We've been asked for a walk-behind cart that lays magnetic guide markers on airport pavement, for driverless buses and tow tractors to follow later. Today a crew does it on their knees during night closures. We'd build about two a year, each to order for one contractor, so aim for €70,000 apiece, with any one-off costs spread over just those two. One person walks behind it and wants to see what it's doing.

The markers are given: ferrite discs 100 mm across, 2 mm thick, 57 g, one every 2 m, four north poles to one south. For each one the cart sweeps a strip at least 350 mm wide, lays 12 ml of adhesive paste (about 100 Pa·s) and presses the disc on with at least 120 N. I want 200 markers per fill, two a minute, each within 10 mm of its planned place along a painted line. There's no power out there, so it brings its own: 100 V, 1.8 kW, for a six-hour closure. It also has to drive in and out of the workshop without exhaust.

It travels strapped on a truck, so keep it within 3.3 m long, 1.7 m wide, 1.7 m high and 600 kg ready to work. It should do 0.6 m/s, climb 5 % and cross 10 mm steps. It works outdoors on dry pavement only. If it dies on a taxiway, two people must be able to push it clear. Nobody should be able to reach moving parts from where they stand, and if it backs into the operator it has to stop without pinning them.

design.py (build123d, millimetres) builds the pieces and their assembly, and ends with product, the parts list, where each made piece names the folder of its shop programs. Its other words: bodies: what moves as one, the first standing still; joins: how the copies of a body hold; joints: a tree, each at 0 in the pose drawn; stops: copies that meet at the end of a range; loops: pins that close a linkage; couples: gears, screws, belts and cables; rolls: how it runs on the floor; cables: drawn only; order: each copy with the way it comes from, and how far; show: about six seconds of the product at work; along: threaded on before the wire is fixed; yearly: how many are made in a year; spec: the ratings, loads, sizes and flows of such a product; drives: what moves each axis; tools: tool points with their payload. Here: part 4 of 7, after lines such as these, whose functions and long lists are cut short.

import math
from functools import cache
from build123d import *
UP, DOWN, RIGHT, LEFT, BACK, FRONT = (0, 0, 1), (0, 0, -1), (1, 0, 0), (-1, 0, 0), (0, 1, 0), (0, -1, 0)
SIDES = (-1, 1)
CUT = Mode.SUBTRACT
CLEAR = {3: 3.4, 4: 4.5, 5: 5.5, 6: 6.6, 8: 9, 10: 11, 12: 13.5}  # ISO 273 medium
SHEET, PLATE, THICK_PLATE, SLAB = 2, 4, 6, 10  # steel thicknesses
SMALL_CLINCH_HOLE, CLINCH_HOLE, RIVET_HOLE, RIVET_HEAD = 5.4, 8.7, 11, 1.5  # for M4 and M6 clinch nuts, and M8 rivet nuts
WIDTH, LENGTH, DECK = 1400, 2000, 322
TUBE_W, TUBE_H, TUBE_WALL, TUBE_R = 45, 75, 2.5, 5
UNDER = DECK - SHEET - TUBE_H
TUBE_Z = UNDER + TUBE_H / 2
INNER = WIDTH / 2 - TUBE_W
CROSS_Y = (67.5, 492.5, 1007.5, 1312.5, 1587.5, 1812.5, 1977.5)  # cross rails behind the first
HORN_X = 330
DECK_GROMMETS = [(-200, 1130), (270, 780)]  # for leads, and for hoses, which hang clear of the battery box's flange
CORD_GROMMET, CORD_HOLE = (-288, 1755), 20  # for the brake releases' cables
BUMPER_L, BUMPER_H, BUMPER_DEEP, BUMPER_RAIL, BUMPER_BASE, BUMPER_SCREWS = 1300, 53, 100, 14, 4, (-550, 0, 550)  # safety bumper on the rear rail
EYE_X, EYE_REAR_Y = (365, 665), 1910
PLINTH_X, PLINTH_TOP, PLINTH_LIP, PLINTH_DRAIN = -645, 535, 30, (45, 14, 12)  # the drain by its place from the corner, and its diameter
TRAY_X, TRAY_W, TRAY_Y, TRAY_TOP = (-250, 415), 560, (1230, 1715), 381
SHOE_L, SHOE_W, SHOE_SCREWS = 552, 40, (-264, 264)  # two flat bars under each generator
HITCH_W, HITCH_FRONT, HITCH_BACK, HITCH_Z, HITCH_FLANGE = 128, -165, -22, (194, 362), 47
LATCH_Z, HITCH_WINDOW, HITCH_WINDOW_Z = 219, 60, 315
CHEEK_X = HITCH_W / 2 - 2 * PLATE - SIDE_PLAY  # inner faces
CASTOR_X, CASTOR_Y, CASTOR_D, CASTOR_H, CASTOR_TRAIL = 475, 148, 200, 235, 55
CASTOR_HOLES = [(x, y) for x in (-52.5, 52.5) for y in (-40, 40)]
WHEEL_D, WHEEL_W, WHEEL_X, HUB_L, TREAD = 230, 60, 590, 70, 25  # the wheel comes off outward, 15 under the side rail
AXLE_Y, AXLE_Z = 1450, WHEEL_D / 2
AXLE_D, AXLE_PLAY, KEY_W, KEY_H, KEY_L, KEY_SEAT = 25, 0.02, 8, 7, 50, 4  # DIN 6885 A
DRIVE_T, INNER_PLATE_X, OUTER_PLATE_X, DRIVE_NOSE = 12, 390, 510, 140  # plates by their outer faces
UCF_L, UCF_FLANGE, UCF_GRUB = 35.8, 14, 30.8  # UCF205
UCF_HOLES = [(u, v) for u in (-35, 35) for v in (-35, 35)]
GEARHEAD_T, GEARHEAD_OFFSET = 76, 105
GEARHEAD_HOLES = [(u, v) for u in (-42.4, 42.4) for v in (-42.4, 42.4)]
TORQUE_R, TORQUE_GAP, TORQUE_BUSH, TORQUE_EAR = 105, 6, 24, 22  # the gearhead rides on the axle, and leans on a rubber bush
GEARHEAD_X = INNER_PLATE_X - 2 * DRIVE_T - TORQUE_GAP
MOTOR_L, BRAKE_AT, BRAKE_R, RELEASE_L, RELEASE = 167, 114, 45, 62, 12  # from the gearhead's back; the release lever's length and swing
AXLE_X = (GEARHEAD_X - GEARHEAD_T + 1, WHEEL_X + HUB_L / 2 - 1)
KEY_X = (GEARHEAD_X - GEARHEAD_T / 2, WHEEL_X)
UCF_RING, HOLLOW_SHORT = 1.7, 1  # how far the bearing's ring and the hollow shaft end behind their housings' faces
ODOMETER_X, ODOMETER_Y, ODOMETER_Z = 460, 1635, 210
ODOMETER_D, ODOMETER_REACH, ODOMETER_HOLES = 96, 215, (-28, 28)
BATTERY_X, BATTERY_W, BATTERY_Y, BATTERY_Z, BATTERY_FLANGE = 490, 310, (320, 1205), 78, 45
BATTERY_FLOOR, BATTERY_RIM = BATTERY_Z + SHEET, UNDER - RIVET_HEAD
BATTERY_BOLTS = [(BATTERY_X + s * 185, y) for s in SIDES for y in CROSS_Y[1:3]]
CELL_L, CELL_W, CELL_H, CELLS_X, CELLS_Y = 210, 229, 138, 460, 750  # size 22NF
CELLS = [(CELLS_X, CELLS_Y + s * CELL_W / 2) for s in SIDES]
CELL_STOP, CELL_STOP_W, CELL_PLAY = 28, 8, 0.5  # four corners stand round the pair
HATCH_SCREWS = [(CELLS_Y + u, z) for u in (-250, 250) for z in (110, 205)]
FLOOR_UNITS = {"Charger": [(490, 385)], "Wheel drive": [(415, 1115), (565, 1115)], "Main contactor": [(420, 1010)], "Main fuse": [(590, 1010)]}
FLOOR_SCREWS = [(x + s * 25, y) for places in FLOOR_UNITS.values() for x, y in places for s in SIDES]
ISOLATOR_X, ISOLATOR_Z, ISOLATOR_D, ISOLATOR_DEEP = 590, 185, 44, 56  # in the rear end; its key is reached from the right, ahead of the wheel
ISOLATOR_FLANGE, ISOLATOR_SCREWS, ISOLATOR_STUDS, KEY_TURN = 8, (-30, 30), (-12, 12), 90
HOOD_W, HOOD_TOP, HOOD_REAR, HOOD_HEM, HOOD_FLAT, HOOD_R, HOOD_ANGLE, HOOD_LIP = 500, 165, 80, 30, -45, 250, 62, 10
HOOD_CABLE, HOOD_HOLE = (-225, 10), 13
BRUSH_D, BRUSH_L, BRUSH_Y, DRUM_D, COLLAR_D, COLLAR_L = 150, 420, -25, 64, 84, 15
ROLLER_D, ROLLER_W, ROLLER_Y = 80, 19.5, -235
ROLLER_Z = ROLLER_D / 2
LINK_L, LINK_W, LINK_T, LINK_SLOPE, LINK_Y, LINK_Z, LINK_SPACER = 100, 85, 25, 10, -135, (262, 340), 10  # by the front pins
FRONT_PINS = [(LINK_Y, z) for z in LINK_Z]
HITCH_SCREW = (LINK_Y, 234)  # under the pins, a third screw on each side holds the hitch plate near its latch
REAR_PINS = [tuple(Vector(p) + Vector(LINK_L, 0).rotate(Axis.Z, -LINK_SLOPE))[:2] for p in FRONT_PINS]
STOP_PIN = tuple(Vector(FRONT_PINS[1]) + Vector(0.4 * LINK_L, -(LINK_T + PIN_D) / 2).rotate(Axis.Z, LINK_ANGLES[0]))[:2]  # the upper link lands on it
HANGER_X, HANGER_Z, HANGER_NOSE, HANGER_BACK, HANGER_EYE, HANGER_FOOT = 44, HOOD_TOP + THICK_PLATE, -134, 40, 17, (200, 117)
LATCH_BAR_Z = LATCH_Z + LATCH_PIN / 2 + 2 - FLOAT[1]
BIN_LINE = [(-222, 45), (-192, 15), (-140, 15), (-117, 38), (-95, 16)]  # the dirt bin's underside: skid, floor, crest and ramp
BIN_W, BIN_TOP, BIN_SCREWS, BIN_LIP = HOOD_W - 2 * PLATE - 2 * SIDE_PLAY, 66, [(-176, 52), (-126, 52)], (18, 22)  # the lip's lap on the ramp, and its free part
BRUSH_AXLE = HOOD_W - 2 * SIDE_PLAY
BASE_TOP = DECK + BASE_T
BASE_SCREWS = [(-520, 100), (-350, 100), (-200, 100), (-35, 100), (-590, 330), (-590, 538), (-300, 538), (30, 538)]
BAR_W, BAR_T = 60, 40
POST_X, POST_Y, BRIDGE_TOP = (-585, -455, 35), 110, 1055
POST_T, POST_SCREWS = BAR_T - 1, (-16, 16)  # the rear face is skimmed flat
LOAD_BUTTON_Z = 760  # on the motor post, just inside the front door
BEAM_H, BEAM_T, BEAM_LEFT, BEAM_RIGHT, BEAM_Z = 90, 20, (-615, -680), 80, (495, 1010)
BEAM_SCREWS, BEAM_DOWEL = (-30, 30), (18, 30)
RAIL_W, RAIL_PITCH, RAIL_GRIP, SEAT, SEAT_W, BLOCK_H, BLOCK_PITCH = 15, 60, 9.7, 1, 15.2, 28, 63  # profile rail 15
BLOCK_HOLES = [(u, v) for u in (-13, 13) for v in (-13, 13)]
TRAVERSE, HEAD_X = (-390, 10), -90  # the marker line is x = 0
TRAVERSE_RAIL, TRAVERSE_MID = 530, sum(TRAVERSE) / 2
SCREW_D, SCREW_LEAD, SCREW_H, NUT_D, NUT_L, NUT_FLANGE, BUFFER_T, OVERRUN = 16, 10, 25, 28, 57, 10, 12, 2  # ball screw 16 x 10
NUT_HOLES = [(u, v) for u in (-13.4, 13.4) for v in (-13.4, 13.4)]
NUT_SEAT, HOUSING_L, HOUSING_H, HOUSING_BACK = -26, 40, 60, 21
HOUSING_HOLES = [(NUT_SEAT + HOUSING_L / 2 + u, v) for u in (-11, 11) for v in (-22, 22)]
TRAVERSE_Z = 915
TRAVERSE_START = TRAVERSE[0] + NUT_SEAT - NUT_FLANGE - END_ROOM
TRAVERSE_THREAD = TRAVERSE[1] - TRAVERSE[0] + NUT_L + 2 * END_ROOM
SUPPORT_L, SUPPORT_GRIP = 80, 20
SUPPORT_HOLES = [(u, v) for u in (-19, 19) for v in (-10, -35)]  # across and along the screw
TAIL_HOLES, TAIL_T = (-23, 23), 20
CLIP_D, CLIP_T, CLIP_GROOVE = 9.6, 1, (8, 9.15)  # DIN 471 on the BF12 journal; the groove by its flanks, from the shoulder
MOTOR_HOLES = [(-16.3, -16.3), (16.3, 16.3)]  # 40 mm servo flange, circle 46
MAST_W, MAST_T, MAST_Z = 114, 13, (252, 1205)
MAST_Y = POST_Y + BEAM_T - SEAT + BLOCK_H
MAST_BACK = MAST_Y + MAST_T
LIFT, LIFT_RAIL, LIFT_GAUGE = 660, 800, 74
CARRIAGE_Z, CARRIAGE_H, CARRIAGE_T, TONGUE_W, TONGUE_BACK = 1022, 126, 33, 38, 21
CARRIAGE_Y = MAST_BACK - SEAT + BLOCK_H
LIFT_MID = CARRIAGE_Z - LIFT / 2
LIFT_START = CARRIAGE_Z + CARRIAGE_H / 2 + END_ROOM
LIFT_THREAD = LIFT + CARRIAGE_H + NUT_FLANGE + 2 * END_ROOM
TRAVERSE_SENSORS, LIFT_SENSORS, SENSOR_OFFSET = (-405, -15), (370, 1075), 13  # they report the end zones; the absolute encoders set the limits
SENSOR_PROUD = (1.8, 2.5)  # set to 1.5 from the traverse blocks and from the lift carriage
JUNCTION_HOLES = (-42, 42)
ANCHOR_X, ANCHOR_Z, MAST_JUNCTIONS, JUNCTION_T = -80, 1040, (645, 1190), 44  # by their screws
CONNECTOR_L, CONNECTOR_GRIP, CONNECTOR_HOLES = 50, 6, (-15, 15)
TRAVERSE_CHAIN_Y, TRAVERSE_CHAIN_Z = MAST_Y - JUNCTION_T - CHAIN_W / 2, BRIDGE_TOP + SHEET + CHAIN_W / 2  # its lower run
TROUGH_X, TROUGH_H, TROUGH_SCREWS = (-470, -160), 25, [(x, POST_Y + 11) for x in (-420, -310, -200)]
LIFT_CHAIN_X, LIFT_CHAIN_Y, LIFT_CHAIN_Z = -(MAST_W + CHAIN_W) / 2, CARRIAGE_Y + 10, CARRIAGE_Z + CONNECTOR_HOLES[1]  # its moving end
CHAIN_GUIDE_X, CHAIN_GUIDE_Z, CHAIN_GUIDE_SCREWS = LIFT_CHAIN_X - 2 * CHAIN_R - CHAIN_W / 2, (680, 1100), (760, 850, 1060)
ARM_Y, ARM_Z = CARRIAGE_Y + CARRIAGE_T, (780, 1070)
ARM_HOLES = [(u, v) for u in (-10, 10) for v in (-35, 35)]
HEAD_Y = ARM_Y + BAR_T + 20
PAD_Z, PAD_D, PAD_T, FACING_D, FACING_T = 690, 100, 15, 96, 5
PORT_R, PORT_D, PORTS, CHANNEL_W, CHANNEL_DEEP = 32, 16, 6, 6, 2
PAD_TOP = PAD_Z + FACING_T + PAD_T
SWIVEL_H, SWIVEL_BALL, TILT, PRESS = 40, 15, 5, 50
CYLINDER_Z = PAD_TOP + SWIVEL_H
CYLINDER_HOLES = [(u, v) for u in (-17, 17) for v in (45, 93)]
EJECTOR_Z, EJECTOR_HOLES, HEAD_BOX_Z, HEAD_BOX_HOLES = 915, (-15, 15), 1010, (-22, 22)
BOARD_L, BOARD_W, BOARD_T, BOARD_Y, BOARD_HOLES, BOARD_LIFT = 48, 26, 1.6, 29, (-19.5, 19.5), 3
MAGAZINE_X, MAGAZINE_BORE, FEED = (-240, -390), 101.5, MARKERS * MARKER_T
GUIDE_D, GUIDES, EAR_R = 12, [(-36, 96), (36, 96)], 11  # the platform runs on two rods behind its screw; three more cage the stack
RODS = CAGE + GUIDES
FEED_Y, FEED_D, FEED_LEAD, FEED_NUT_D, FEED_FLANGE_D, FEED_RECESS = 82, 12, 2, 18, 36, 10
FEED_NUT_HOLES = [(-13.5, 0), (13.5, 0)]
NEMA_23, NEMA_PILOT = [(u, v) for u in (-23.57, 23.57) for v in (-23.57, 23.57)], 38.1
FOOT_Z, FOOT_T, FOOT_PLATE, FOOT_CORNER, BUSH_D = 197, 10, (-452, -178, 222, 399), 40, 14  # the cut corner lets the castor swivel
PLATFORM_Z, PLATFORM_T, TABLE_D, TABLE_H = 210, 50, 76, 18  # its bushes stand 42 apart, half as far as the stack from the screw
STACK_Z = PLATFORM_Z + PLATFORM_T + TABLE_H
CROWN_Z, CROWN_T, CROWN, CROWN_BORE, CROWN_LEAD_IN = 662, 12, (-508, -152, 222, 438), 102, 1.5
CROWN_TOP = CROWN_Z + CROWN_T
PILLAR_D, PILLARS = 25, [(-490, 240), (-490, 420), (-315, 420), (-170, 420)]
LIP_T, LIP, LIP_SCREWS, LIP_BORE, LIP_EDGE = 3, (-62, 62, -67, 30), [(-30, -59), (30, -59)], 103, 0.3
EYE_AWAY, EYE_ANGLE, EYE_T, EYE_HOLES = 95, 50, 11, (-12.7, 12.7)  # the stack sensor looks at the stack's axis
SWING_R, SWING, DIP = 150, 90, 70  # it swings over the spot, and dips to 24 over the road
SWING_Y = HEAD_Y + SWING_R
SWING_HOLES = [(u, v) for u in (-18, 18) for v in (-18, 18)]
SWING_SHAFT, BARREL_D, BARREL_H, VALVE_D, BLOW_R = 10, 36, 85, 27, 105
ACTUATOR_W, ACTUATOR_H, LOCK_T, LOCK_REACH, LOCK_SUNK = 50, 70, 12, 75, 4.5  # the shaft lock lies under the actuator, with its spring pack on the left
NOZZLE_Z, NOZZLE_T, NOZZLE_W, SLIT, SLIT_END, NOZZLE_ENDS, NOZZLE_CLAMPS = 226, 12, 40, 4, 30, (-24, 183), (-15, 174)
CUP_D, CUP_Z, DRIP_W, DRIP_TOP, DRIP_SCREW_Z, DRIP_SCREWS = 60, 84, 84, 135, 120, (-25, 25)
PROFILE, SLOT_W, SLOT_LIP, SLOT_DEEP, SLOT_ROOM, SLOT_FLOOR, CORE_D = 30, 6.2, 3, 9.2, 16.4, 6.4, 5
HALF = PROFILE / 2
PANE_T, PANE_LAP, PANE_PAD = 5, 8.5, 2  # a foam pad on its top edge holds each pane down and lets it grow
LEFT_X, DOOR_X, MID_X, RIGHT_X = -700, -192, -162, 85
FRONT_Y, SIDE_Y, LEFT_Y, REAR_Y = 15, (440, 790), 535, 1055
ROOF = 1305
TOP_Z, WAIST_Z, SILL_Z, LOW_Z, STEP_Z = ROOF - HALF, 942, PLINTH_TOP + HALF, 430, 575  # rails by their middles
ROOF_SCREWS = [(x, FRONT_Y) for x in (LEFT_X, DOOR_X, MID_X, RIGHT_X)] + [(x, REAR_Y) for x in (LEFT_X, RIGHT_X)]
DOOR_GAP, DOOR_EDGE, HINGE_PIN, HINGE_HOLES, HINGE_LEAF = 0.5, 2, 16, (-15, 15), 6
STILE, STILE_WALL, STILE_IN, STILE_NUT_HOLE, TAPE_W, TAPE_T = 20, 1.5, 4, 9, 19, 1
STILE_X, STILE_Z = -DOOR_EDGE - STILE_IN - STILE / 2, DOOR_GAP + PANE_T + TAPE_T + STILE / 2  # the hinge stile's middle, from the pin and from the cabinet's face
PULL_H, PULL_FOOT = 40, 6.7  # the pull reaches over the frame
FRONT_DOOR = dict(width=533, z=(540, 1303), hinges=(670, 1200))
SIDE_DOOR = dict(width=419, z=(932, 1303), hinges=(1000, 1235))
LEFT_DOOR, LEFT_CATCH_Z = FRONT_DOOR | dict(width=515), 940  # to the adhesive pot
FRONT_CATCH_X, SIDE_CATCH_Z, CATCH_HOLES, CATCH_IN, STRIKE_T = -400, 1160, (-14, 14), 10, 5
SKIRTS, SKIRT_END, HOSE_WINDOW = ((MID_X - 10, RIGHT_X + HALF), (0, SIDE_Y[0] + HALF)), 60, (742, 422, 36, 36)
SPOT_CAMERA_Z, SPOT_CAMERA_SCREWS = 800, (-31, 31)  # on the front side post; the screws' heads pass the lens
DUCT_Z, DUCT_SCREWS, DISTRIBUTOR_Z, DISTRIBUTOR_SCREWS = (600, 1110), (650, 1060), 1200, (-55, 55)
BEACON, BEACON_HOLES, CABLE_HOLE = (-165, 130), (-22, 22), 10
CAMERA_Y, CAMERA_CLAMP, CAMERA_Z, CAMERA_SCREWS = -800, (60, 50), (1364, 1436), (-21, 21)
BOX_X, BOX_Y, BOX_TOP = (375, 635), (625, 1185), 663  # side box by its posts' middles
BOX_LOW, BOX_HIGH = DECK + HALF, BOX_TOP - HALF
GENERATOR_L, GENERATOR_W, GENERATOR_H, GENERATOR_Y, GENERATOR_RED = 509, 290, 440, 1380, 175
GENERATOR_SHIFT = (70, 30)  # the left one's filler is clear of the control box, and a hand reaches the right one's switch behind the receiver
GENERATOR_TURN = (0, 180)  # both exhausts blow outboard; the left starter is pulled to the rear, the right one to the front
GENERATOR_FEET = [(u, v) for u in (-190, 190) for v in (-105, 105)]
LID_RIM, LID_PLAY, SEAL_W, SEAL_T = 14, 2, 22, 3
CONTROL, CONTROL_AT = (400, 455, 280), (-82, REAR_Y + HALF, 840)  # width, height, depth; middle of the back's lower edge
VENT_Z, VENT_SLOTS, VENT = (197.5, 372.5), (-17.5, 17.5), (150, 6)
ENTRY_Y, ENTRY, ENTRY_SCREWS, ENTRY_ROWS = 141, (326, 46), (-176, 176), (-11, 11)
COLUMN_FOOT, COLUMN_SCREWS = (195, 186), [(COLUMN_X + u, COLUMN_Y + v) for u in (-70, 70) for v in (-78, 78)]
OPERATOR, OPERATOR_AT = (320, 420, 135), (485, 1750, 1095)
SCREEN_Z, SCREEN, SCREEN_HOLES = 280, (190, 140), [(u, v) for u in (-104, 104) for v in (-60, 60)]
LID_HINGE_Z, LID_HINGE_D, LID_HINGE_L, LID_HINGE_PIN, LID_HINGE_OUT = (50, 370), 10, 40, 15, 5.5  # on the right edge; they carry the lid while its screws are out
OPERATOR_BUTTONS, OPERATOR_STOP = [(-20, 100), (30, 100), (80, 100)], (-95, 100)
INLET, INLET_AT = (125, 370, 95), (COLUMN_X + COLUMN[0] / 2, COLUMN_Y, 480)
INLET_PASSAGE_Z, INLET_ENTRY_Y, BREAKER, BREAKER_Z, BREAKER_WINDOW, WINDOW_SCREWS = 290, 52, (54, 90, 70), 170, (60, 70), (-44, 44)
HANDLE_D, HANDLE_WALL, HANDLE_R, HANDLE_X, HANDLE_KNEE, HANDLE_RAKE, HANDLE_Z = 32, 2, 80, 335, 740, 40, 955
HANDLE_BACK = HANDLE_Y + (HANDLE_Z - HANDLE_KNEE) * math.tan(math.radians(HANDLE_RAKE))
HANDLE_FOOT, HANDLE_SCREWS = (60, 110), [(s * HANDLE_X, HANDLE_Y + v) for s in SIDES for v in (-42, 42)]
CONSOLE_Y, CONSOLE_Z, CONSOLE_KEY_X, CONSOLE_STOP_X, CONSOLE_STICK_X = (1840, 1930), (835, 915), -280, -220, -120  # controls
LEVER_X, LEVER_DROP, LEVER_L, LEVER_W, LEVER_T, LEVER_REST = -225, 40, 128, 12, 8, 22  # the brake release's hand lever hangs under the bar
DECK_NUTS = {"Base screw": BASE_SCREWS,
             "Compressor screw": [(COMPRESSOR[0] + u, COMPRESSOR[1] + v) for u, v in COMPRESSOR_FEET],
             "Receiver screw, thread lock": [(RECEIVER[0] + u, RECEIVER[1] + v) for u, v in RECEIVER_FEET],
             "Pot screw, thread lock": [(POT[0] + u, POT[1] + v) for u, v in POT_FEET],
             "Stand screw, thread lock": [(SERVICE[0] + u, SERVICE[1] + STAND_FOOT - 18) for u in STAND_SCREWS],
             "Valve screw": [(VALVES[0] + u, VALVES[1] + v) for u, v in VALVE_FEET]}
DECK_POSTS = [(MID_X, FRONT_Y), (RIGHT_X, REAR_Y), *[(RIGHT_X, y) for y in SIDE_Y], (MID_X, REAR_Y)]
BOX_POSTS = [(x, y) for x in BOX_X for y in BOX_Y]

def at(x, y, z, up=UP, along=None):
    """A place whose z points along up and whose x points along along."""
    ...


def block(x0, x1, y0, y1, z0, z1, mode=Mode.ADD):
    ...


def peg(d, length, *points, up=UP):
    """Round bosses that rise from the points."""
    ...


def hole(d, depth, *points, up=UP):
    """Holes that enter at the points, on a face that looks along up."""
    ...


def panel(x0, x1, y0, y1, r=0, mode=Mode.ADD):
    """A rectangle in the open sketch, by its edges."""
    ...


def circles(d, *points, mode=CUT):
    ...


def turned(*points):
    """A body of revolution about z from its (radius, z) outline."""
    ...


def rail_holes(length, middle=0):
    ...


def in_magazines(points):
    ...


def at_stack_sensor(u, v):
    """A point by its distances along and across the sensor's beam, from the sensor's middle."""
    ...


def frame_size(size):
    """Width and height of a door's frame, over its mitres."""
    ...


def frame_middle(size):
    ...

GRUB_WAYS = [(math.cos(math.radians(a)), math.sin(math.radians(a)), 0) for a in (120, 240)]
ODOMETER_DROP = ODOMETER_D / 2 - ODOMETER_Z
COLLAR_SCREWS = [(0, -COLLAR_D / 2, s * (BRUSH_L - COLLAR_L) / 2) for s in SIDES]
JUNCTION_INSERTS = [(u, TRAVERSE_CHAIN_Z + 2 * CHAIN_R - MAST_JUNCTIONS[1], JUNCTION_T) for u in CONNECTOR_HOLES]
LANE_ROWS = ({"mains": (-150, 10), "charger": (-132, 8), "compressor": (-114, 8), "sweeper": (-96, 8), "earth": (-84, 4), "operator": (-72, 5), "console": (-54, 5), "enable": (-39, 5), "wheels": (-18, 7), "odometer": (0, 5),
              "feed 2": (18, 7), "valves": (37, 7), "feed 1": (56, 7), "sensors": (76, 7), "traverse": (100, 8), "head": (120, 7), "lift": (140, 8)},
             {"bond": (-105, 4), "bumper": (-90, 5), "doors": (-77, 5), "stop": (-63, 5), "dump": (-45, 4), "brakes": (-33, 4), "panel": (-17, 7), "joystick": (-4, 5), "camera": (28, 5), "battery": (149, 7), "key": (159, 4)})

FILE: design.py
LANES = {name: (x, y, d) for row, y in zip(LANE_ROWS, ENTRY_ROWS) for name, (x, d) in row.items()}


def make_cable_entry():
    with BuildPart() as frame:
        with BuildSketch():
            RectangleRounded(2 * ENTRY_SCREWS[1] + 20, ENTRY[1] + 20, 6)
            circles(CLEAR[4], *[(x, 0) for x in ENTRY_SCREWS])
            for x, y, d in LANES.values():
                circles(d + 0.5, (x, y))
        extrude(amount=-12)
    return frame.part

def make_breaker_window():
    """A clear flap opens to the breaker's lever; frame and flap are drawn as one"""
    width, high = BREAKER_WINDOW
    with BuildPart() as window:
        with BuildSketch():
            RectangleRounded(width + 16, high + 34, 5)
        extrude(amount=12)
        block(-width / 2, width / 2, -high / 2, high / 2, 0, 9, CUT)
        hole(4, 10, *[(0, v, 0) for v in WINDOW_SCREWS], up=DOWN)
    return window.part


def make_touch_panel():
    with BuildPart() as screen:
        with BuildSketch():
            RectangleRounded(SCREEN[0] + 36, SCREEN[1] + 20, 6)
        extrude(amount=9)
        block(-85, 85, -62, 62, 8, 9, CUT)
        block(1 - SCREEN[0] / 2, SCREEN[0] / 2 - 1, 1 - SCREEN[1] / 2, SCREEN[1] / 2 - 1, -35, 0)
        hole(4, 7, *[(u, v, 0) for u, v in SCREEN_HOLES], up=DOWN)
    return screen.part


BUTTON_STEM = [(0, -45), (9.5, -45), (9.5, -13), (11, -13), (11, 0), (14.75, 0), (14.75, 11)]  # contacts, thread and collar of a 22 mm unit


def make_stop_button():
    return turned(*BUTTON_STEM, (0, 11))


def make_stop_head():
    with BuildPart() as head:
        add(turned((0, 11), (9, 11), (9, 20), (20, 20), (20, 39), (0, 39)))
        fillet(head.edges().group_by(Axis.Z)[-1], 9.5)
    return head.part


def make_push_button():
    return turned(*BUTTON_STEM, (11, 11), (11, 14), (0, 14))


def make_key_switch():
    return turned(*BUTTON_STEM, (9.6, 11), (9.6, 5.1), (11.1, 5.1), (11.1, 2), (0, 2))


def make_switch_key():
    """The lock's barrel with its key, drawn on."""
    with BuildPart() as key:
        peg(19, 9.5, (0, 0, 2))
        peg(22, 3, (0, 0, 2))
        with BuildSketch(Plane.YZ):
            panel(-4, 4, 10, 24)
            panel(-12, 12, 22, 42, 7)
            circles(5, (0, 37))
        extrude(amount=1, both=True)
    return key.part


def make_joystick():
    return turned(*BUTTON_STEM, (8, 20), (4, 24), (4, 34), (10, 40), (11, 58), (5, 62), (5, 65), (0, 65))


# ---------------------------------------------------------------- where each copy stands
def on(frames, points, up=UP, along=None):
    """The same places on each of several frames."""
    return [frame * at(*p, up, along) for frame in frames for p in points]


def level(points, z, up=UP):
    return [at(x, y, z, up) for x, y in points]


def outward(x, y=AXLE_Y, z=AXLE_Z):
    """A left and a right place that point away from the middle."""
    return [at(s * x, y, z, (s, 0, 0)) for s in SIDES]


def rail_x(a, y, z, top=UP):
    return at(a + HALF, y, z, RIGHT, tuple(Vector(top).cross(Vector(RIGHT))))


def rail_y(x, a, z, top=UP):
    return at(x, a + HALF, z, BACK, tuple(Vector(top).cross(Vector(BACK))))


def pane_x(a, b, y, z):
    return at((a + b) / 2, y, z, FRONT)


def pane_y(x, a, b, z):
    return at(x, (a + b) / 2, z, RIGHT)


def in_frames(doors, along):
    """Places of the frames' tubes that run one way; each door by its place and its sizes."""
    (u, v, _), places = along, []
    for door_place, size in doors:
        (x, y), (width, height) = frame_middle(size), frame_size(size)
        places.append(door_place * at(x + v * (width - STILE) / 2, y - u * (height - STILE) / 2, STILE_Z, UP, along))
    return places


def under_lips(screws, grip, along):
    """Slot nuts for screws that clamp something grip thick to a profile."""
    return [at(*(p * Pos(0, 0, -grip - SLOT_LIP)).position, tuple(Plane(p).z_dir), along) for p in screws]


ORIGIN = Location()
BEARINGS = [p * Rot(0, 0, 45) for p in outward(INNER_PLATE_X)] + outward(OUTER_PLATE_X)
CASTORS = [at(s * CASTOR_X, CASTOR_Y, CASTOR_H) for s in SIDES]
ODOMETER = Pos(ODOMETER_X, ODOMETER_Y, ODOMETER_Z)
SCREWS = [at(TRAVERSE_START, POST_Y + SCREW_H, TRAVERSE_Z, RIGHT, DOWN), at(HEAD_X, MAST_BACK + SCREW_H, LIFT_START, DOWN, LEFT)]
TAILS = [p * Pos(0, 0, length) for p, length in zip(SCREWS, (TRAVERSE_THREAD, LIFT_THREAD))]
MOTORS = on(SCREWS, [(0, 0, -SUPPORT_L)])
NUTS = [at(HEAD_X + NUT_SEAT, POST_Y + SCREW_H, TRAVERSE_Z, RIGHT, DOWN), at(HEAD_X, MAST_BACK + SCREW_H, CARRIAGE_Z - CARRIAGE_H / 2)]
TRAVERSE_RAILS = [at(TRAVERSE_MID, POST_Y + BEAM_T - SEAT, z, BACK) for z in BEAM_Z]
LIFT_RAILS = [at(HEAD_X + s * LIFT_GAUGE / 2, MAST_BACK - SEAT, LIFT_MID, BACK, UP) for s in SIDES]
TRAVERSE_BLOCKS = on(TRAVERSE_RAILS, [(HEAD_X - TRAVERSE_MID + s * BLOCK_PITCH / 2, 0, 0) for s in SIDES])
LIFT_BLOCKS = on(LIFT_RAILS, [(LIFT / 2 + s * BLOCK_PITCH / 2, 0, 0) for s in SIDES])
JUNCTIONS = [at(ANCHOR_X, POST_Y, ANCHOR_Z, FRONT), *[at(HEAD_X, MAST_Y, z, FRONT) for z in MAST_JUNCTIONS]]
HEAD_BOX = at(HEAD_X, ARM_Y + BAR_T, HEAD_BOX_Z, BACK, LEFT)
SENSORS = [at(x, POST_Y + BEAM_T + SENSOR_PROUD[0], BEAM_Z[1] - SENSOR_OFFSET, FRONT) for x in TRAVERSE_SENSORS] + [at(HEAD_X, MAST_BACK + SENSOR_PROUD[1], z, FRONT) for z in LIFT_SENSORS]
HEAD = Pos(HEAD_X, HEAD_Y, 0)
MAGAZINES = [Pos(x, HEAD_Y, 0) for x in MAGAZINE_X]
SWING_ARM = Pos(0, SWING_Y, NOZZLE_Z)
DOORS = [at(MID_X - HINGE_PIN, 0, 0, FRONT), at(RIGHT_X + HALF, SIDE_Y[0] - HINGE_PIN, 0, RIGHT), at(LEFT_X - HALF, LEFT_Y + HINGE_PIN, 0, LEFT, FRONT)]
LEAVES = list(zip(DOORS, (FRONT_DOOR, SIDE_DOOR, LEFT_DOOR)))
HINGES = [p * Pos(0, z, 0) for p, size in LEAVES for z in size["hinges"]]
CATCHES = [at(FRONT_CATCH_X, 0, TOP_Z - HALF, FRONT, LEFT), at(RIGHT_X + HALF, PROFILE, SIDE_CATCH_Z, RIGHT, DOWN), at(LEFT_X - HALF, REAR_Y - HALF, LEFT_CATCH_Z, LEFT, DOWN)]
SKIRT_PLACES = [pane_x(*SKIRTS[0], 0, LOW_Z), pane_y(RIGHT_X + HALF, *SKIRTS[1], LOW_Z)]
GENERATORS = [Pos(x, GENERATOR_Y + shift, TRAY_TOP + PLATE) * Rot(0, 0, turn) for x, shift, turn in zip(TRAY_X, GENERATOR_SHIFT, GENERATOR_TURN)]
SHOES = on(GENERATORS, [(0, v, -PLATE) for _, v in GENERATOR_FEET[:2]])
GEARHEADS, TORQUE_BUSHES = outward(GEARHEAD_X), outward(GEARHEAD_X, z=AXLE_Z + TORQUE_R)
LINKS = [Pos(0, y, z) * Rot(-LINK_SLOPE, 0, 0) for y, z in FRONT_PINS]
LATCH = at(0, HITCH_FRONT, LATCH_Z, FRONT)
LOAD_BUTTON = at(POST_X[1], POST_Y - POST_T, LOAD_BUTTON_Z, FRONT)
CONNECTORS = [Pos(TRAVERSE_MID, TRAVERSE_CHAIN_Y, BRIDGE_TOP + SHEET), at(HEAD_X + CHAIN_GUIDE_X, LIFT_CHAIN_Y, LIFT_CHAIN_Z - LIFT / 2, RIGHT, UP),  # the fixed ends, then the moving ones
              JUNCTIONS[2] * Pos(0, *JUNCTION_INSERTS[0][1:]), at(HEAD_X - MAST_W / 2, LIFT_CHAIN_Y, LIFT_CHAIN_Z, LEFT, UP)]
BEARER_X = [x for x, _ in (HANDLE_SCREWS + COLUMN_SCREWS)[::2]]
CASES = [Pos(*CONTROL_AT), Pos(*OPERATOR_AT), at(*INLET_AT, UP, FRONT)]
LID_HINGES = on(CASES[1:2], [(OPERATOR[0] / 2 + LID_PLAY + SHEET + LID_HINGE_OUT, OPERATOR[2] - LID_RIM + 1, z) for z in LID_HINGE_Z])
LOUVRES = [CASES[0] * at(s * CONTROL[0] / 2, CONTROL[2] / 2, z, (s, 0, 0), (0, s, 0)) for s in SIDES for z in VENT_Z]
BATTERY_BOX = Pos(BATTERY_X, 0, BATTERY_Z)
ISOLATOR = at(ISOLATOR_X, BATTERY_Y[1] - SHEET / 2, ISOLATOR_Z, BACK)
BUMPER = at(0, LENGTH + RIVET_HEAD, TUBE_Z, BACK)
LEVER = Pos(LEVER_X, HANDLE_BACK, HANDLE_Z)
SHAFT_LOCK = Pos(0, SWING_Y, DECK - ACTUATOR_H)
CAMERA = Pos(RIGHT_X, CAMERA_Y, 0)
CONSOLE = Pos(0, sum(CONSOLE_Y) / 2, CONSOLE_Z[1])
STOPS = [CASES[1] * at(OPERATOR_STOP[0], OPERATOR[2], OPERATOR_STOP[1], BACK), CONSOLE * Pos(CONSOLE_STOP_X, 0, 0)]

# Profile rails: their places, and the distance between the middles of their posts
RAILS = {"Door rail": ([rail_x(LEFT_X, FRONT_Y, z) for z in (SILL_Z, TOP_Z)], DOOR_X - LEFT_X),
         "Bay rail": ([*[rail_x(MID_X, FRONT_Y, z) for z in (LOW_Z, WAIST_Z, TOP_Z)], rail_x(MID_X, REAR_Y, LOW_Z)], RIGHT_X - MID_X),
         "Front side rail": ([rail_y(RIGHT_X, FRONT_Y, z) for z in (LOW_Z, WAIST_Z)], SIDE_Y[0] - FRONT_Y),
         "Mid side rail": ([rail_y(RIGHT_X, SIDE_Y[0], STEP_Z)], SIDE_Y[1] - SIDE_Y[0]),
         "Rear side rail": ([rail_y(RIGHT_X, SIDE_Y[1], LOW_Z)], REAR_Y - SIDE_Y[1]),
         "Rear sill": ([rail_x(LEFT_X, REAR_Y, SILL_Z)], MID_X - LEFT_X),
         "Rear top rail": ([rail_x(LEFT_X, REAR_Y, TOP_Z)], RIGHT_X - LEFT_X),
         "Left rail": ([rail_y(LEFT_X, FRONT_Y, SILL_Z, DOWN), rail_y(LEFT_X, FRONT_Y, TOP_Z)], REAR_Y - FRONT_Y),
         "Right top rail": ([rail_y(RIGHT_X, FRONT_Y, TOP_Z)], REAR_Y - FRONT_Y),
         "Box end rail": ([rail_x(BOX_X[0], y, z) for z in (BOX_LOW, BOX_HIGH) for y in BOX_Y], BOX_X[1] - BOX_X[0]),
         "Box side rail": ([rail_y(x, BOX_Y[0], z) for z in (BOX_LOW, BOX_HIGH) for x in BOX_X], BOX_Y[1] - BOX_Y[0])}
RAIL_NAMES = [f"{name}-{k + 1}" for name, (places, _) in RAILS.items() for k in range(len(places))]
PANE_TOPS = {"Mid lower pane": STEP_Z, "Side lower pane": LOW_Z, "Rear lower pane": LOW_Z, "Front side pane": WAIST_Z, "Front lower pane": WAIST_Z,
             **dict.fromkeys(("Front upper pane", "Mid side pane", "Rear side pane", "Rear narrow pane", "Rear wide pane", "Left pane"), TOP_Z),
             **dict.fromkeys(("Box end pane", "Box inner pane", "Box outer pane"), BOX_HIGH)}  # each pane by the rail over it

AT = {
    # chassis
    "Side rail": [at(s * (INNER + TUBE_W / 2), LENGTH / 2, TUBE_Z, UP, BACK) for s in SIDES],
    "Cross rail": [at(0, y, TUBE_Z) for y in CROSS_Y[:-1]],
    "Rear rail": [at(0, CROSS_Y[-1], TUBE_Z)],
    "Horn": [at(s * (INNER + HORN_X + SHEET) / 2, TUBE_W / 2, TUBE_Z) for s in SIDES],
    "Rail cap": [at(s * (INNER + TUBE_W / 2), y, TUBE_Z, way) for y, way in ((SHEET, FRONT), (LENGTH - SHEET, BACK)) for s in SIDES]
    + [at(s * (HORN_X + SHEET), TUBE_W / 2, TUBE_Z, (-s, 0, 0)) for s in SIDES],
    "Deck": [Pos(0, 0, DECK - SHEET)],
    "Long bearer": level([(x, 0) for x in BEARER_X], DECK - SHEET - SLAB),
    "Short bearer": level([(x, 0) for x in BEARER_X], DECK - SHEET - SLAB),
    "Corner pad": [Pos(-INNER - TUBE_W / 2, TUBE_W / 2, DECK)],
    "Eye bolt": [Pos(-INNER - TUBE_W / 2, TUBE_W / 2, DECK + DRIVE_T)],
    "Castor plate": [at(s * CASTOR_X, CASTOR_Y, CASTOR_H + SLAB / 2, (0, 0, s), (s, 0, 0)) for s in SIDES],
    "Inner drive plate": [at(x, AXLE_Y, AXLE_Z, RIGHT) for x in (DRIVE_T - INNER_PLATE_X, INNER_PLATE_X)],
    "Outer drive plate": [at(x, AXLE_Y, AXLE_Z, RIGHT) for x in (DRIVE_T - OUTER_PLATE_X, OUTER_PLATE_X)],
    "Odometer plate": [Pos(ODOMETER_X, ODOMETER_Y, UNDER - SLAB)],
    "Hitch plate": [ORIGIN],
    "Hitch cheek": [at(s * (CHEEK_X + PLATE / 2), 0, 0, RIGHT) for s in SIDES],
    "Tie eye": [at(s * x, TUBE_W / 2, UNDER) for s in SIDES for x in EYE_X] + [at(s * (INNER + TUBE_W / 2), EYE_REAR_Y, UNDER, UP, BACK) for s in SIDES],
    "Plinth wall": [at((PLINTH_X + MID_X - HALF) / 2, y, DECK, UP, way) for y, way in ((0, RIGHT), (REAR_Y + HALF, LEFT))],
    "Plinth side": [Pos(PLINTH_X, 0, DECK)],
    "Generator tray": [Pos(x, GENERATOR_Y, DECK) for x in TRAY_X],
    "Deck nut": level([p for places in DECK_NUTS.values() for p in places], DECK - SHEET, DOWN),
    "Tray nut": on(SHOES, [(u, 0, -SHEET) for u in SHOE_SCREWS], DOWN),
    "Rivet nut": level(BATTERY_BOLTS, UNDER, DOWN) + on([BUMPER], [(x, 0, -RIVET_HEAD) for x in BUMPER_SCREWS]),
    "Grommet": level(DECK_GROMMETS, DECK - SHEET),
    "Cord grommet": level([CORD_GROMMET], DECK - SHEET),
    "Bumper rail": [BUMPER],
    "Bumper": [BUMPER],
    "Bumper screw, thread lock": on([BUMPER], [(x, 0, BUMPER_BASE) for x in BUMPER_SCREWS]),
    # running gear
    "Castor top": CASTORS,
    "Castor fork": on(CASTORS, [(0, 0, 0)], UP, FRONT),
    "Castor wheel": on(CASTORS, [(0, CASTOR_TRAIL, CASTOR_D / 2 - CASTOR_H)], RIGHT),
    "Castor bolt, thread lock": on(CASTORS, [(u, v, -4) for u, v in CASTOR_HOLES], DOWN),
    "Axle bearing housing": BEARINGS,
    "Axle bearing ring": BEARINGS,
    "Bearing bolt": on(BEARINGS, [(u, v, UCF_FLANGE) for u, v in UCF_HOLES]),
    "Bearing grub screw": [p * at(u * (AXLE_D / 2 + 5), v * (AXLE_D / 2 + 5), UCF_GRUB, (u, v, 0), UP) for p in BEARINGS for u, v, _ in GRUB_WAYS],
    "Axle": outward(AXLE_X[0]),
    "Axle key": outward(KEY_X[0]) + outward(KEY_X[1]),
    "Wheel spacer": outward(OUTER_PLATE_X + UCF_L),
    "Gearhead spacer": outward(GEARHEAD_X - HOLLOW_SHORT),
    "Bearing sleeve": outward(INNER_PLATE_X + UCF_L),
    "Wheel motor": GEARHEADS,
    "Wheel motor output": GEARHEADS,
    "Brake lever": on(GEARHEADS, [(GEARHEAD_OFFSET, 0, -GEARHEAD_T - BRAKE_AT)]),
    "Torque arm": [at(x, AXLE_Y, AXLE_Z, RIGHT) for x in (-GEARHEAD_X - DRIVE_T, GEARHEAD_X)],
    "Torque bush": TORQUE_BUSHES,
    "Torque screw, thread lock": on(TORQUE_BUSHES, [(0, 0, 0)], DOWN),
    "Gearhead bolt": on(GEARHEADS, [(u, v, -GEARHEAD_T) for u, v in GEARHEAD_HOLES], DOWN),
    "Wheel centre": outward(WHEEL_X),
    "Tyre": outward(WHEEL_X),
    "Axle washer": outward(AXLE_X[1] + 1) + on(GEARHEADS, [(0, 0, -GEARHEAD_T)], DOWN),
    "Axle screw, thread lock": outward(AXLE_X[1] + 5) + on(GEARHEADS, [(0, 0, -GEARHEAD_T - 4)], DOWN),
    "Odometer base": [ODOMETER],
    "Odometer arm": [ODOMETER],
    "Odometer wheel": on([ODOMETER], [(-36.6, ODOMETER_REACH, ODOMETER_DROP)], RIGHT),
    "Odometer screw": level([(ODOMETER_X, ODOMETER_Y + v) for v in ODOMETER_HOLES], CASTOR_H - 8, DOWN),
    # battery box
    "Battery box": [BATTERY_BOX],
    "Battery end": [at(BATTERY_X, BATTERY_Y[0] + SHEET, BATTERY_FLOOR, FRONT)],
    "Battery rear end": [at(BATTERY_X, BATTERY_Y[1] - SHEET, BATTERY_FLOOR, FRONT)],
    "Isolator": [ISOLATOR],
    "Isolator key": [ISOLATOR],
    "Isolator screw, thread lock": on([ISOLATOR], [(u, 0, -SHEET) for u in ISOLATOR_SCREWS], DOWN),
    "Battery stop": [at(CELLS_X + u * (CELL_L / 2 + CELL_PLAY), CELLS_Y + v * (CELL_W + CELL_PLAY), BATTERY_FLOOR, UP, way)
                     for u, v, way in ((1, 1, RIGHT), (-1, 1, BACK), (-1, -1, LEFT), (1, -1, FRONT))],
    "Box nut": [at(BATTERY_X + BATTERY_W / 2 - SHEET, y, z, LEFT) for y, z in HATCH_SCREWS] + [at(BATTERY_X - BATTERY_W / 2 + SHEET, SWING_Y + v, DRIP_SCREW_Z, RIGHT) for v in DRIP_SCREWS],
    "Battery": level(CELLS, BATTERY_FLOOR),
    "Battery strap": level(CELLS, BATTERY_FLOOR),
    "Battery hatch": [at(BATTERY_X + BATTERY_W / 2, 0, 0, RIGHT)],
    "Hatch screw": [at(BATTERY_X + BATTERY_W / 2 + SHEET, y, z, RIGHT) for y, z in HATCH_SCREWS],
    **{name: level(places, BATTERY_FLOOR) for name, places in FLOOR_UNITS.items()},
    "Floor screw, thread lock": level(FLOOR_SCREWS, BATTERY_Z, DOWN),
    "Battery box washer": level(BATTERY_BOLTS, BATTERY_RIM - SHEET, DOWN),
    "Battery box bolt, thread lock": level(BATTERY_BOLTS, BATTERY_RIM - SHEET - 2, DOWN),
    "Drip bracket": [Pos(SWING_R, SWING_Y, 0)],
    "Drip screw, thread lock": [at(BATTERY_X - BATTERY_W / 2 - PLATE, SWING_Y + v, DRIP_SCREW_Z, LEFT) for v in DRIP_SCREWS],
    "Drip cup": [Pos(SWING_R, SWING_Y, CUP_Z)],
    # sweeper
    "Sweeper hood": [ORIGIN],
    "Sweeper side": [at(s * (HOOD_W + PLATE) / 2, 0, 0, RIGHT) for s in SIDES],
    "Hanger foot": [Pos(0, 0, HOOD_TOP)],
    "Sweeper hanger": [at(s * (HANGER_X + PLATE / 2), 0, 0, RIGHT) for s in SIDES],
    "Latch bar": [Pos(0, 0, LATCH_BAR_Z)],
    "Dirt bin": [ORIGIN],
    "Bin end": [at(s * (BIN_W + PLATE) / 2, 0, 0, RIGHT) for s in SIDES],
    "Bin lip": [Pos(0, *BIN_LINE[-1]) * Rot(-45, 0, 0)],
    "Bin screw": [p for y, z in BIN_SCREWS for p in outward(HOOD_W / 2 + PLATE, y, z)],
    "Brush motor": [at(0, BRUSH_Y, BRUSH_D / 2, RIGHT)],
    "Brush drum": [at(0, BRUSH_Y, BRUSH_D / 2, RIGHT)],
    "Hood grommet": [Pos(*HOOD_CABLE, HOOD_TOP - SHEET)],
    "Brush": [at(0, BRUSH_Y, BRUSH_D / 2, RIGHT)],
    "Brush grub screw, thread lock": on([at(0, BRUSH_Y, BRUSH_D / 2, RIGHT)], COLLAR_SCREWS, FRONT),
    "Brush screw, thread lock": outward(HOOD_W / 2 + PLATE, BRUSH_Y, BRUSH_D / 2),
    "Brush shim": outward(BRUSH_AXLE / 2, BRUSH_Y, BRUSH_D / 2),
    "Roller": outward(HOOD_W / 2 + PLATE + 0.25, ROLLER_Y, ROLLER_Z),
    "Roller screw, thread lock": outward(HOOD_W / 2 + PLATE, ROLLER_Y, ROLLER_Z),
    "Roller nut": on(outward(HOOD_W / 2, ROLLER_Y, ROLLER_Z), [(0, 0, 0)], DOWN),
    "Sweeper link": LINKS,
    "Link bush": [link * at(s * LINK_W / 2, y, 0, (s, 0, 0)) for link in LINKS for y in (0, LINK_L) for s in SIDES],
    "Link spacer": [p for y, z in FRONT_PINS for p in outward(CHEEK_X - LINK_SPACER - 0.25, y, z)],
    "Hanger pin": [at(-HANGER_X, y, z, RIGHT) for y, z in REAR_PINS],
    "Hitch pin": [at(-CHEEK_X, y, z, RIGHT) for y, z in (*FRONT_PINS, STOP_PIN)],
    "Pin screw, thread lock": [p for y, z in REAR_PINS for p in outward(HANGER_X + PLATE, y, z)] + outward(CHEEK_X + PLATE, *STOP_PIN),
    "Hitch bolt": [p for y, z in FRONT_PINS for p in outward(HITCH_W / 2, y, z)],
    "Hitch screw, thread lock": outward(HITCH_W / 2, *HITCH_SCREW),
    "Hitch shim": [p for y, z in (*FRONT_PINS, HITCH_SCREW) for p in outward(CHEEK_X + PLATE, y, z)],
    "Latch body": [LATCH],
    "Latch plunger": [LATCH],
    "Latch nut": on([LATCH], [(0, 0, -PLATE)], DOWN),
    # bridge and slides
    "Module base": [Pos(0, 0, DECK)],
    "Base screw": level(BASE_SCREWS, BASE_TOP),
    "Outer post": [Pos(POST_X[0], POST_Y, 0)],
    "Motor post": [Pos(POST_X[1], POST_Y, 0)],
    "Tail post": [Pos(POST_X[2], POST_Y, 0)],
    "Post bolt": level([(x + u, POST_Y - BAR_T / 2) for x in POST_X for u in POST_SCREWS] + PILLARS, DECK + 8.5, DOWN),
    "Lower beam": [Pos(0, POST_Y, BEAM_Z[0])],
    "Upper beam": [Pos(0, POST_Y, BEAM_Z[1])],
    "Beam bolt": [at(x, POST_Y + BEAM_T - 8.5, z + v, BACK) for z in BEAM_Z for x in POST_X for v in BEAM_SCREWS],
    "Dowel": level([(x, POST_Y - BAR_T / 2) for x in POST_X], DECK) + [at(x + BEAM_DOWEL[0], POST_Y + BEAM_T, z + BEAM_DOWEL[1], FRONT) for z in BEAM_Z for x in POST_X],
    "Traverse rail": TRAVERSE_RAILS,
    "Traverse block": TRAVERSE_BLOCKS,
    "Traverse rail screw": on(TRAVERSE_RAILS, [(x, 0, RAIL_GRIP) for x in rail_holes(TRAVERSE_RAIL)]),
    "Lift rail": LIFT_RAILS,
    "Lift block": LIFT_BLOCKS,
    "Lift rail screw": on(LIFT_RAILS, [(x, 0, RAIL_GRIP) for x in rail_holes(LIFT_RAIL)]),
    "Traverse screw": SCREWS[:1],
    "Traverse nut": NUTS[:1],
    "Lift screw": SCREWS[1:],
    "Lift nut": NUTS[1:],
    "Nut screw": on(NUTS, [(u, v, -NUT_FLANGE) for u, v in NUT_HOLES], DOWN),
    "Screw support": SCREWS,
    "Support outer rings": SCREWS,
    "Support inner rings": SCREWS,
    "Lock nut": SCREWS,
    "Coupling": SCREWS,
    "Support screw": on(SCREWS, [(u, SUPPORT_GRIP - SCREW_H, v) for u, v in SUPPORT_HOLES], BACK),
    "Tail support": TAILS,
    "Tail outer ring": TAILS,
    "Tail inner ring": TAILS,
    "Tail circlip": on(TAILS, [(0, 0, CLIP_GROOVE[1] - CLIP_T)]),
    "Tail screw": on(TAILS, [(u, SUPPORT_GRIP - SCREW_H, TAIL_T / 2) for u in TAIL_HOLES], BACK),
    "Buffer": SCREWS + on(TAILS, [(0, 0, 0)], DOWN),
    "Traverse servo motor": MOTORS[:1],
    "Traverse servo rotor": MOTORS[:1],
    "Lift servo motor": MOTORS[1:],
    "Lift servo rotor": MOTORS[1:],
    "Servo screw": on(MOTORS, [(u, v, -5) for u, v in MOTOR_HOLES], DOWN),
    "Nut housing": [Pos(HEAD_X, POST_Y + SCREW_H, TRAVERSE_Z)],
    "Mast": [Pos(HEAD_X, MAST_Y, 0)],
    "Mast screw": on(TRAVERSE_BLOCKS, [(u, v, BLOCK_H + MAST_T - 5.5) for u, v in BLOCK_HOLES]),
    "Housing screw": [at(HEAD_X + x, MAST_BACK - 6.5, TRAVERSE_Z + z, BACK) for x, z in HOUSING_HOLES],
    "Lift carriage": [Pos(HEAD_X, CARRIAGE_Y, CARRIAGE_Z)],
    "Carriage screw": on(LIFT_BLOCKS, [(u, v, BLOCK_H + CARRIAGE_T - 7.5) for u, v in BLOCK_HOLES]),
    "End sensor": SENSORS,
    "Sensor nut": on(SENSORS[:2], [(0, 0, BEAM_T + SENSOR_PROUD[0])]) + on(SENSORS[2:], [(0, 0, MAST_T + SENSOR_PROUD[1])]),
    "Junction box": JUNCTIONS,
    "Load button": [LOAD_BUTTON],

    "Junction screw": on(JUNCTIONS, [(u, 0, 8) for u in JUNCTION_HOLES]) + on([HEAD_BOX, LOAD_BUTTON], [(u, 0, 8) for u in HEAD_BOX_HOLES]),
    "Chain trough": [Pos(0, 0, BRIDGE_TOP)],
    "Trough screw": level(TROUGH_SCREWS, BRIDGE_TOP + SHEET),
    "Chain guide": [Pos(HEAD_X, MAST_Y, 0)],
    "Guide screw, thread lock": [at(HEAD_X - MAST_W / 2 - SHEET, MAST_Y + MAST_T / 2, z, LEFT) for z in CHAIN_GUIDE_SCREWS],
    "Chain connector": CONNECTORS,
    "Connector screw": on(CONNECTORS, [(u, 0, CONNECTOR_GRIP) for u in CONNECTOR_HOLES]),
    "Connector nut": on(CONNECTORS[:2], [(u, 0, -SHEET) for u in CONNECTOR_HOLES], DOWN),
    # head
    "Head arm": [Pos(HEAD_X, ARM_Y, 0)],
    "Arm screw": [at(HEAD_X + u, ARM_Y + BAR_T - 11, CARRIAGE_Z + v, BACK) for u, v in ARM_HOLES],
    "Head junction box": [HEAD_BOX],
    "Ejector": [Pos(HEAD_X, ARM_Y + BAR_T, EJECTOR_Z)],
    "Ejector screw": [at(HEAD_X + u, ARM_Y + BAR_T + 8, EJECTOR_Z, BACK) for u in EJECTOR_HOLES],
    "Press cylinder": on([HEAD], [(0, 0, CYLINDER_Z)]),
    "Press rod": on([HEAD], [(0, 0, CYLINDER_Z)]),
    "Cylinder screw": on([HEAD], [(u, 14, CYLINDER_Z + v) for u, v in CYLINDER_HOLES], BACK),
    "Swivel socket": on([HEAD], [(0, 0, PAD_TOP + SWIVEL_BALL)]),
    "Swivel ball": on([HEAD], [(0, 0, PAD_TOP + SWIVEL_BALL)]),
    "Vacuum pad": on([HEAD], [(0, 0, PAD_Z + FACING_T)]),
    "Pad facing": on([HEAD], [(0, 0, PAD_Z)]),
    "Pad fitting": on([HEAD], [(0, -PORT_R, PAD_TOP)]),
    "Board spacer": on([HEAD], [(u, BOARD_Y, PAD_TOP) for u in BOARD_HOLES]),
    "Polarity board": on([HEAD], [(0, BOARD_Y, PAD_TOP + BOARD_LIFT)]),
    "Board screw": on([HEAD], [(u, BOARD_Y, PAD_TOP + BOARD_LIFT + BOARD_T) for u in BOARD_HOLES]),
    # magazines and nozzle
    "Pillar": level(PILLARS, BASE_TOP),
    "Magazine crown": [Pos(0, 0, CROWN_Z)],
    "Crown bolt": level(PILLARS, CROWN_TOP),
    "Magazine foot": [Pos(0, 0, FOOT_Z)],
    "Guide rod": level(in_magazines(RODS), FOOT_Z + FOOT_T),
    "Rod top screw": level(in_magazines(RODS), CROWN_TOP - 5),
    "Rod foot screw": level(in_magazines(RODS), FOOT_Z, DOWN),
    "Platform": on(MAGAZINES, [(0, 0, PLATFORM_Z)]),
    "Guide bush": [p for m in MAGAZINES for z, way in ((PLATFORM_Z, DOWN), (PLATFORM_Z + PLATFORM_T, UP)) for p in on([m], [(u, v, z) for u, v in GUIDES], way)],
    "Feed stepper motor": on(MAGAZINES, [(0, FEED_Y, CROWN_TOP)]),
    "Feed screw": on(MAGAZINES, [(0, FEED_Y, CROWN_TOP)]),
    "Feed nut": on(MAGAZINES, [(0, FEED_Y, PLATFORM_Z + FEED_RECESS)]),
    "Feed nut screw": on(MAGAZINES, [(u, FEED_Y + v, PLATFORM_Z + FEED_RECESS - 5) for u, v in FEED_NUT_HOLES], DOWN),
    "Stepper screw": on(MAGAZINES, [(u, FEED_Y + v, CROWN_TOP + 5) for u, v in NEMA_23]),
    "Feed bush": on(MAGAZINES, [(0, FEED_Y, FOOT_Z + FOOT_T)]),
    "Marker stack": on(MAGAZINES, [(0, 0, STACK_Z)]),
    "Separator lip": on(MAGAZINES, [(0, 0, CROWN_TOP)]),
    "Lip screw, thread lock": level(in_magazines(LIP_SCREWS), CROWN_TOP + LIP_T),
    "Stack sensor": [p * Rot(0, 0, EYE_ANGLE) for p in level(in_magazines([at_stack_sensor(0, 0)]), CROWN_TOP)],
    "Stack sensor screw": level(in_magazines([at_stack_sensor(0, v) for v in EYE_HOLES]), CROWN_TOP + EYE_T),
    "Swing actuator": [Pos(0, SWING_Y, DECK)],
    "Dip piston": [Pos(0, SWING_Y, DECK)],
    "Swing shaft": [Pos(0, SWING_Y, DECK)],
    "Actuator screw": level([(u, SWING_Y + v) for u, v in SWING_HOLES], BASE_TOP),
    "Shaft lock": [SHAFT_LOCK],
    "Shaft lock screw": on([SHAFT_LOCK], [(u, v, LOCK_SUNK - LOCK_T) for u, v in SWING_HOLES], DOWN),
    "Nozzle arm": [SWING_ARM],
    "Nozzle clamp screw": on([SWING_ARM], [(x, 8 - NOZZLE_W / 2, NOZZLE_T / 2) for x in NOZZLE_CLAMPS], FRONT),
    "Adhesive valve": on([SWING_ARM], [(SWING_R, 0, 0)]),
    "Blow nozzle": on([SWING_ARM], [(BLOW_R, 0, NOZZLE_T)]),
    # cabinet and side box
    "Door post": level([(LEFT_X, FRONT_Y), (DOOR_X, FRONT_Y), (LEFT_X, REAR_Y)], PLINTH_TOP),
    "Front post": [Pos(MID_X, FRONT_Y, DECK)],
    "Corner post": [Pos(RIGHT_X, FRONT_Y, LOW_Z - HALF)],
    "Rear post": [Pos(RIGHT_X, REAR_Y, DECK)],
    "Side post": [Pos(RIGHT_X, y, DECK) for y in SIDE_Y],
    "Back post": [Pos(MID_X, REAR_Y, DECK)],
    "Left post": [Pos(LEFT_X, LEFT_Y, SILL_Z + HALF)],
    "Box post": level(BOX_POSTS, DECK),
    **{name: places for name, (places, _) in RAILS.items()},
    "Joint screw, thread lock": [q for places, span in RAILS.values() for p in places for q in (p * at(0, 0, -SLOT_LIP, DOWN), p * at(0, 0, span - PROFILE + SLOT_LIP))],
    "Post foot screw, thread lock": level(DECK_POSTS + BOX_POSTS, DECK - SHEET, DOWN) + level([(LEFT_X, FRONT_Y), (DOOR_X, FRONT_Y), (LEFT_X, REAR_Y)], PLINTH_TOP - SHEET, DOWN),
    "Post head screw": [*level([*[(RIGHT_X, y) for y in SIDE_Y], (MID_X, REAR_Y), (LEFT_X, LEFT_Y)], ROOF - SLOT_DEEP), at(LEFT_X, LEFT_Y, PLINTH_TOP + SLOT_DEEP, DOWN)],
    "Front lower pane": [pane_x(MID_X, RIGHT_X, FRONT_Y, LOW_Z)],
    "Front upper pane": [pane_x(MID_X, RIGHT_X, FRONT_Y, WAIST_Z)],
    "Front side pane": [pane_y(RIGHT_X, FRONT_Y, SIDE_Y[0], LOW_Z)],
    "Mid side pane": [pane_y(RIGHT_X, *SIDE_Y, STEP_Z)],
    "Mid lower pane": [pane_y(RIGHT_X, *SIDE_Y, DECK - HALF + SLOT_DEEP)],
    "Side lower pane": [pane_y(RIGHT_X, SIDE_Y[1], REAR_Y, DECK - HALF + SLOT_DEEP)],
    "Rear lower pane": [pane_x(MID_X, RIGHT_X, REAR_Y, DECK - HALF + SLOT_DEEP)],
    "Rear side pane": [pane_y(RIGHT_X, SIDE_Y[1], REAR_Y, LOW_Z)],
    "Rear narrow pane": [pane_x(MID_X, RIGHT_X, REAR_Y, LOW_Z)],
    "Rear wide pane": [pane_x(LEFT_X, MID_X, REAR_Y, SILL_Z)],
    "Left pane": [pane_y(LEFT_X, FRONT_Y, LEFT_Y, SILL_Z)],
    "Front skirt": SKIRT_PLACES[:1],
    "Side skirt": SKIRT_PLACES[1:],
    "Skirt bush": [p * Pos(s * ((b - a) / 2 - SKIRT_END), 0, PANE_T) for p, (a, b) in zip(SKIRT_PLACES, SKIRTS) for s in SIDES],
    "Box end pane": [pane_x(*BOX_X, y, BOX_LOW) for y in BOX_Y],
    "Box inner pane": [pane_y(BOX_X[0], *BOX_Y, BOX_LOW)],
    "Box outer pane": [pane_y(BOX_X[1], *BOX_Y, BOX_LOW)],
    "Box lid": [Pos(0, 0, BOX_TOP)],
    "Roof": [Pos(0, 0, ROOF)],
    "Roof bush": level(ROOF_SCREWS, ROOF + PANE_T) + level(BOX_POSTS, BOX_TOP + PANE_T),
    "Front door": on(DOORS[:1], [(0, 0, DOOR_GAP)]),
    "Side door": on(DOORS[1:2], [(0, 0, DOOR_GAP)]),
    "Left door": on(DOORS[2:], [(0, 0, DOOR_GAP)]),
    "Hinge stile": in_frames(LEAVES[::2], BACK),
    "Free stile": in_frames(LEAVES[::2], FRONT),
    "Side hinge stile": in_frames(LEAVES[1:2], BACK),
    "Side free stile": in_frames(LEAVES[1:2], FRONT),
    **{f"{name} door rail": in_frames([leaf], RIGHT) + in_frames([leaf], LEFT) for name, leaf in zip(("Front", "Side", "Left"), LEAVES)},
    **{f"{name} door tape": [p * Pos(*frame_middle(size), DOOR_GAP + PANE_T)] for name, (p, size) in zip(("Front", "Side", "Left"), LEAVES)},
    "Hinge frame leaf": HINGES,
    "Hinge door leaf": HINGES,
    "Hinge frame screw": on(HINGES, [(HINGE_PIN, v, HINGE_LEAF) for v in HINGE_HOLES]),
    "Stile nut": on(HINGES, [(STILE_X, v, STILE_Z + STILE / 2) for v in HINGE_HOLES]),
    "Door switch": CATCHES,
    "Door strike": CATCHES,
    "Door pull": CATCHES,
    "Switch screw": on(CATCHES, [(u, 12, -HALF) for u in CATCH_HOLES], BACK),
    "Pull screw": on(CATCHES, [(u, CATCH_IN, DOOR_GAP + PANE_T + PULL_FOOT) for u in CATCH_HOLES]),
    "Wiring duct": [Pos(RIGHT_X - HALF, SIDE_Y[1], 0)],
    "Duct screw": [at(RIGHT_X - HALF - 2, SIDE_Y[1], z, LEFT) for z in DUCT_SCREWS],
    "Sensor distributor": [Pos(RIGHT_X - HALF, SIDE_Y[1], DISTRIBUTOR_Z)],
    "Distributor screw": [at(RIGHT_X - HALF - 12, SIDE_Y[1], DISTRIBUTOR_Z + v, LEFT) for v in DISTRIBUTOR_SCREWS],
    "Spot camera": [Pos(RIGHT_X - HALF, SIDE_Y[0], SPOT_CAMERA_Z)],
    "Spot camera screw": [at(RIGHT_X - HALF - 12, SIDE_Y[0], SPOT_CAMERA_Z + v, LEFT) for v in SPOT_CAMERA_SCREWS],
    "Beacon base": [Pos(*BEACON, ROOF + PANE_T)],
    "Beacon lens": [Pos(*BEACON, ROOF + PANE_T)],
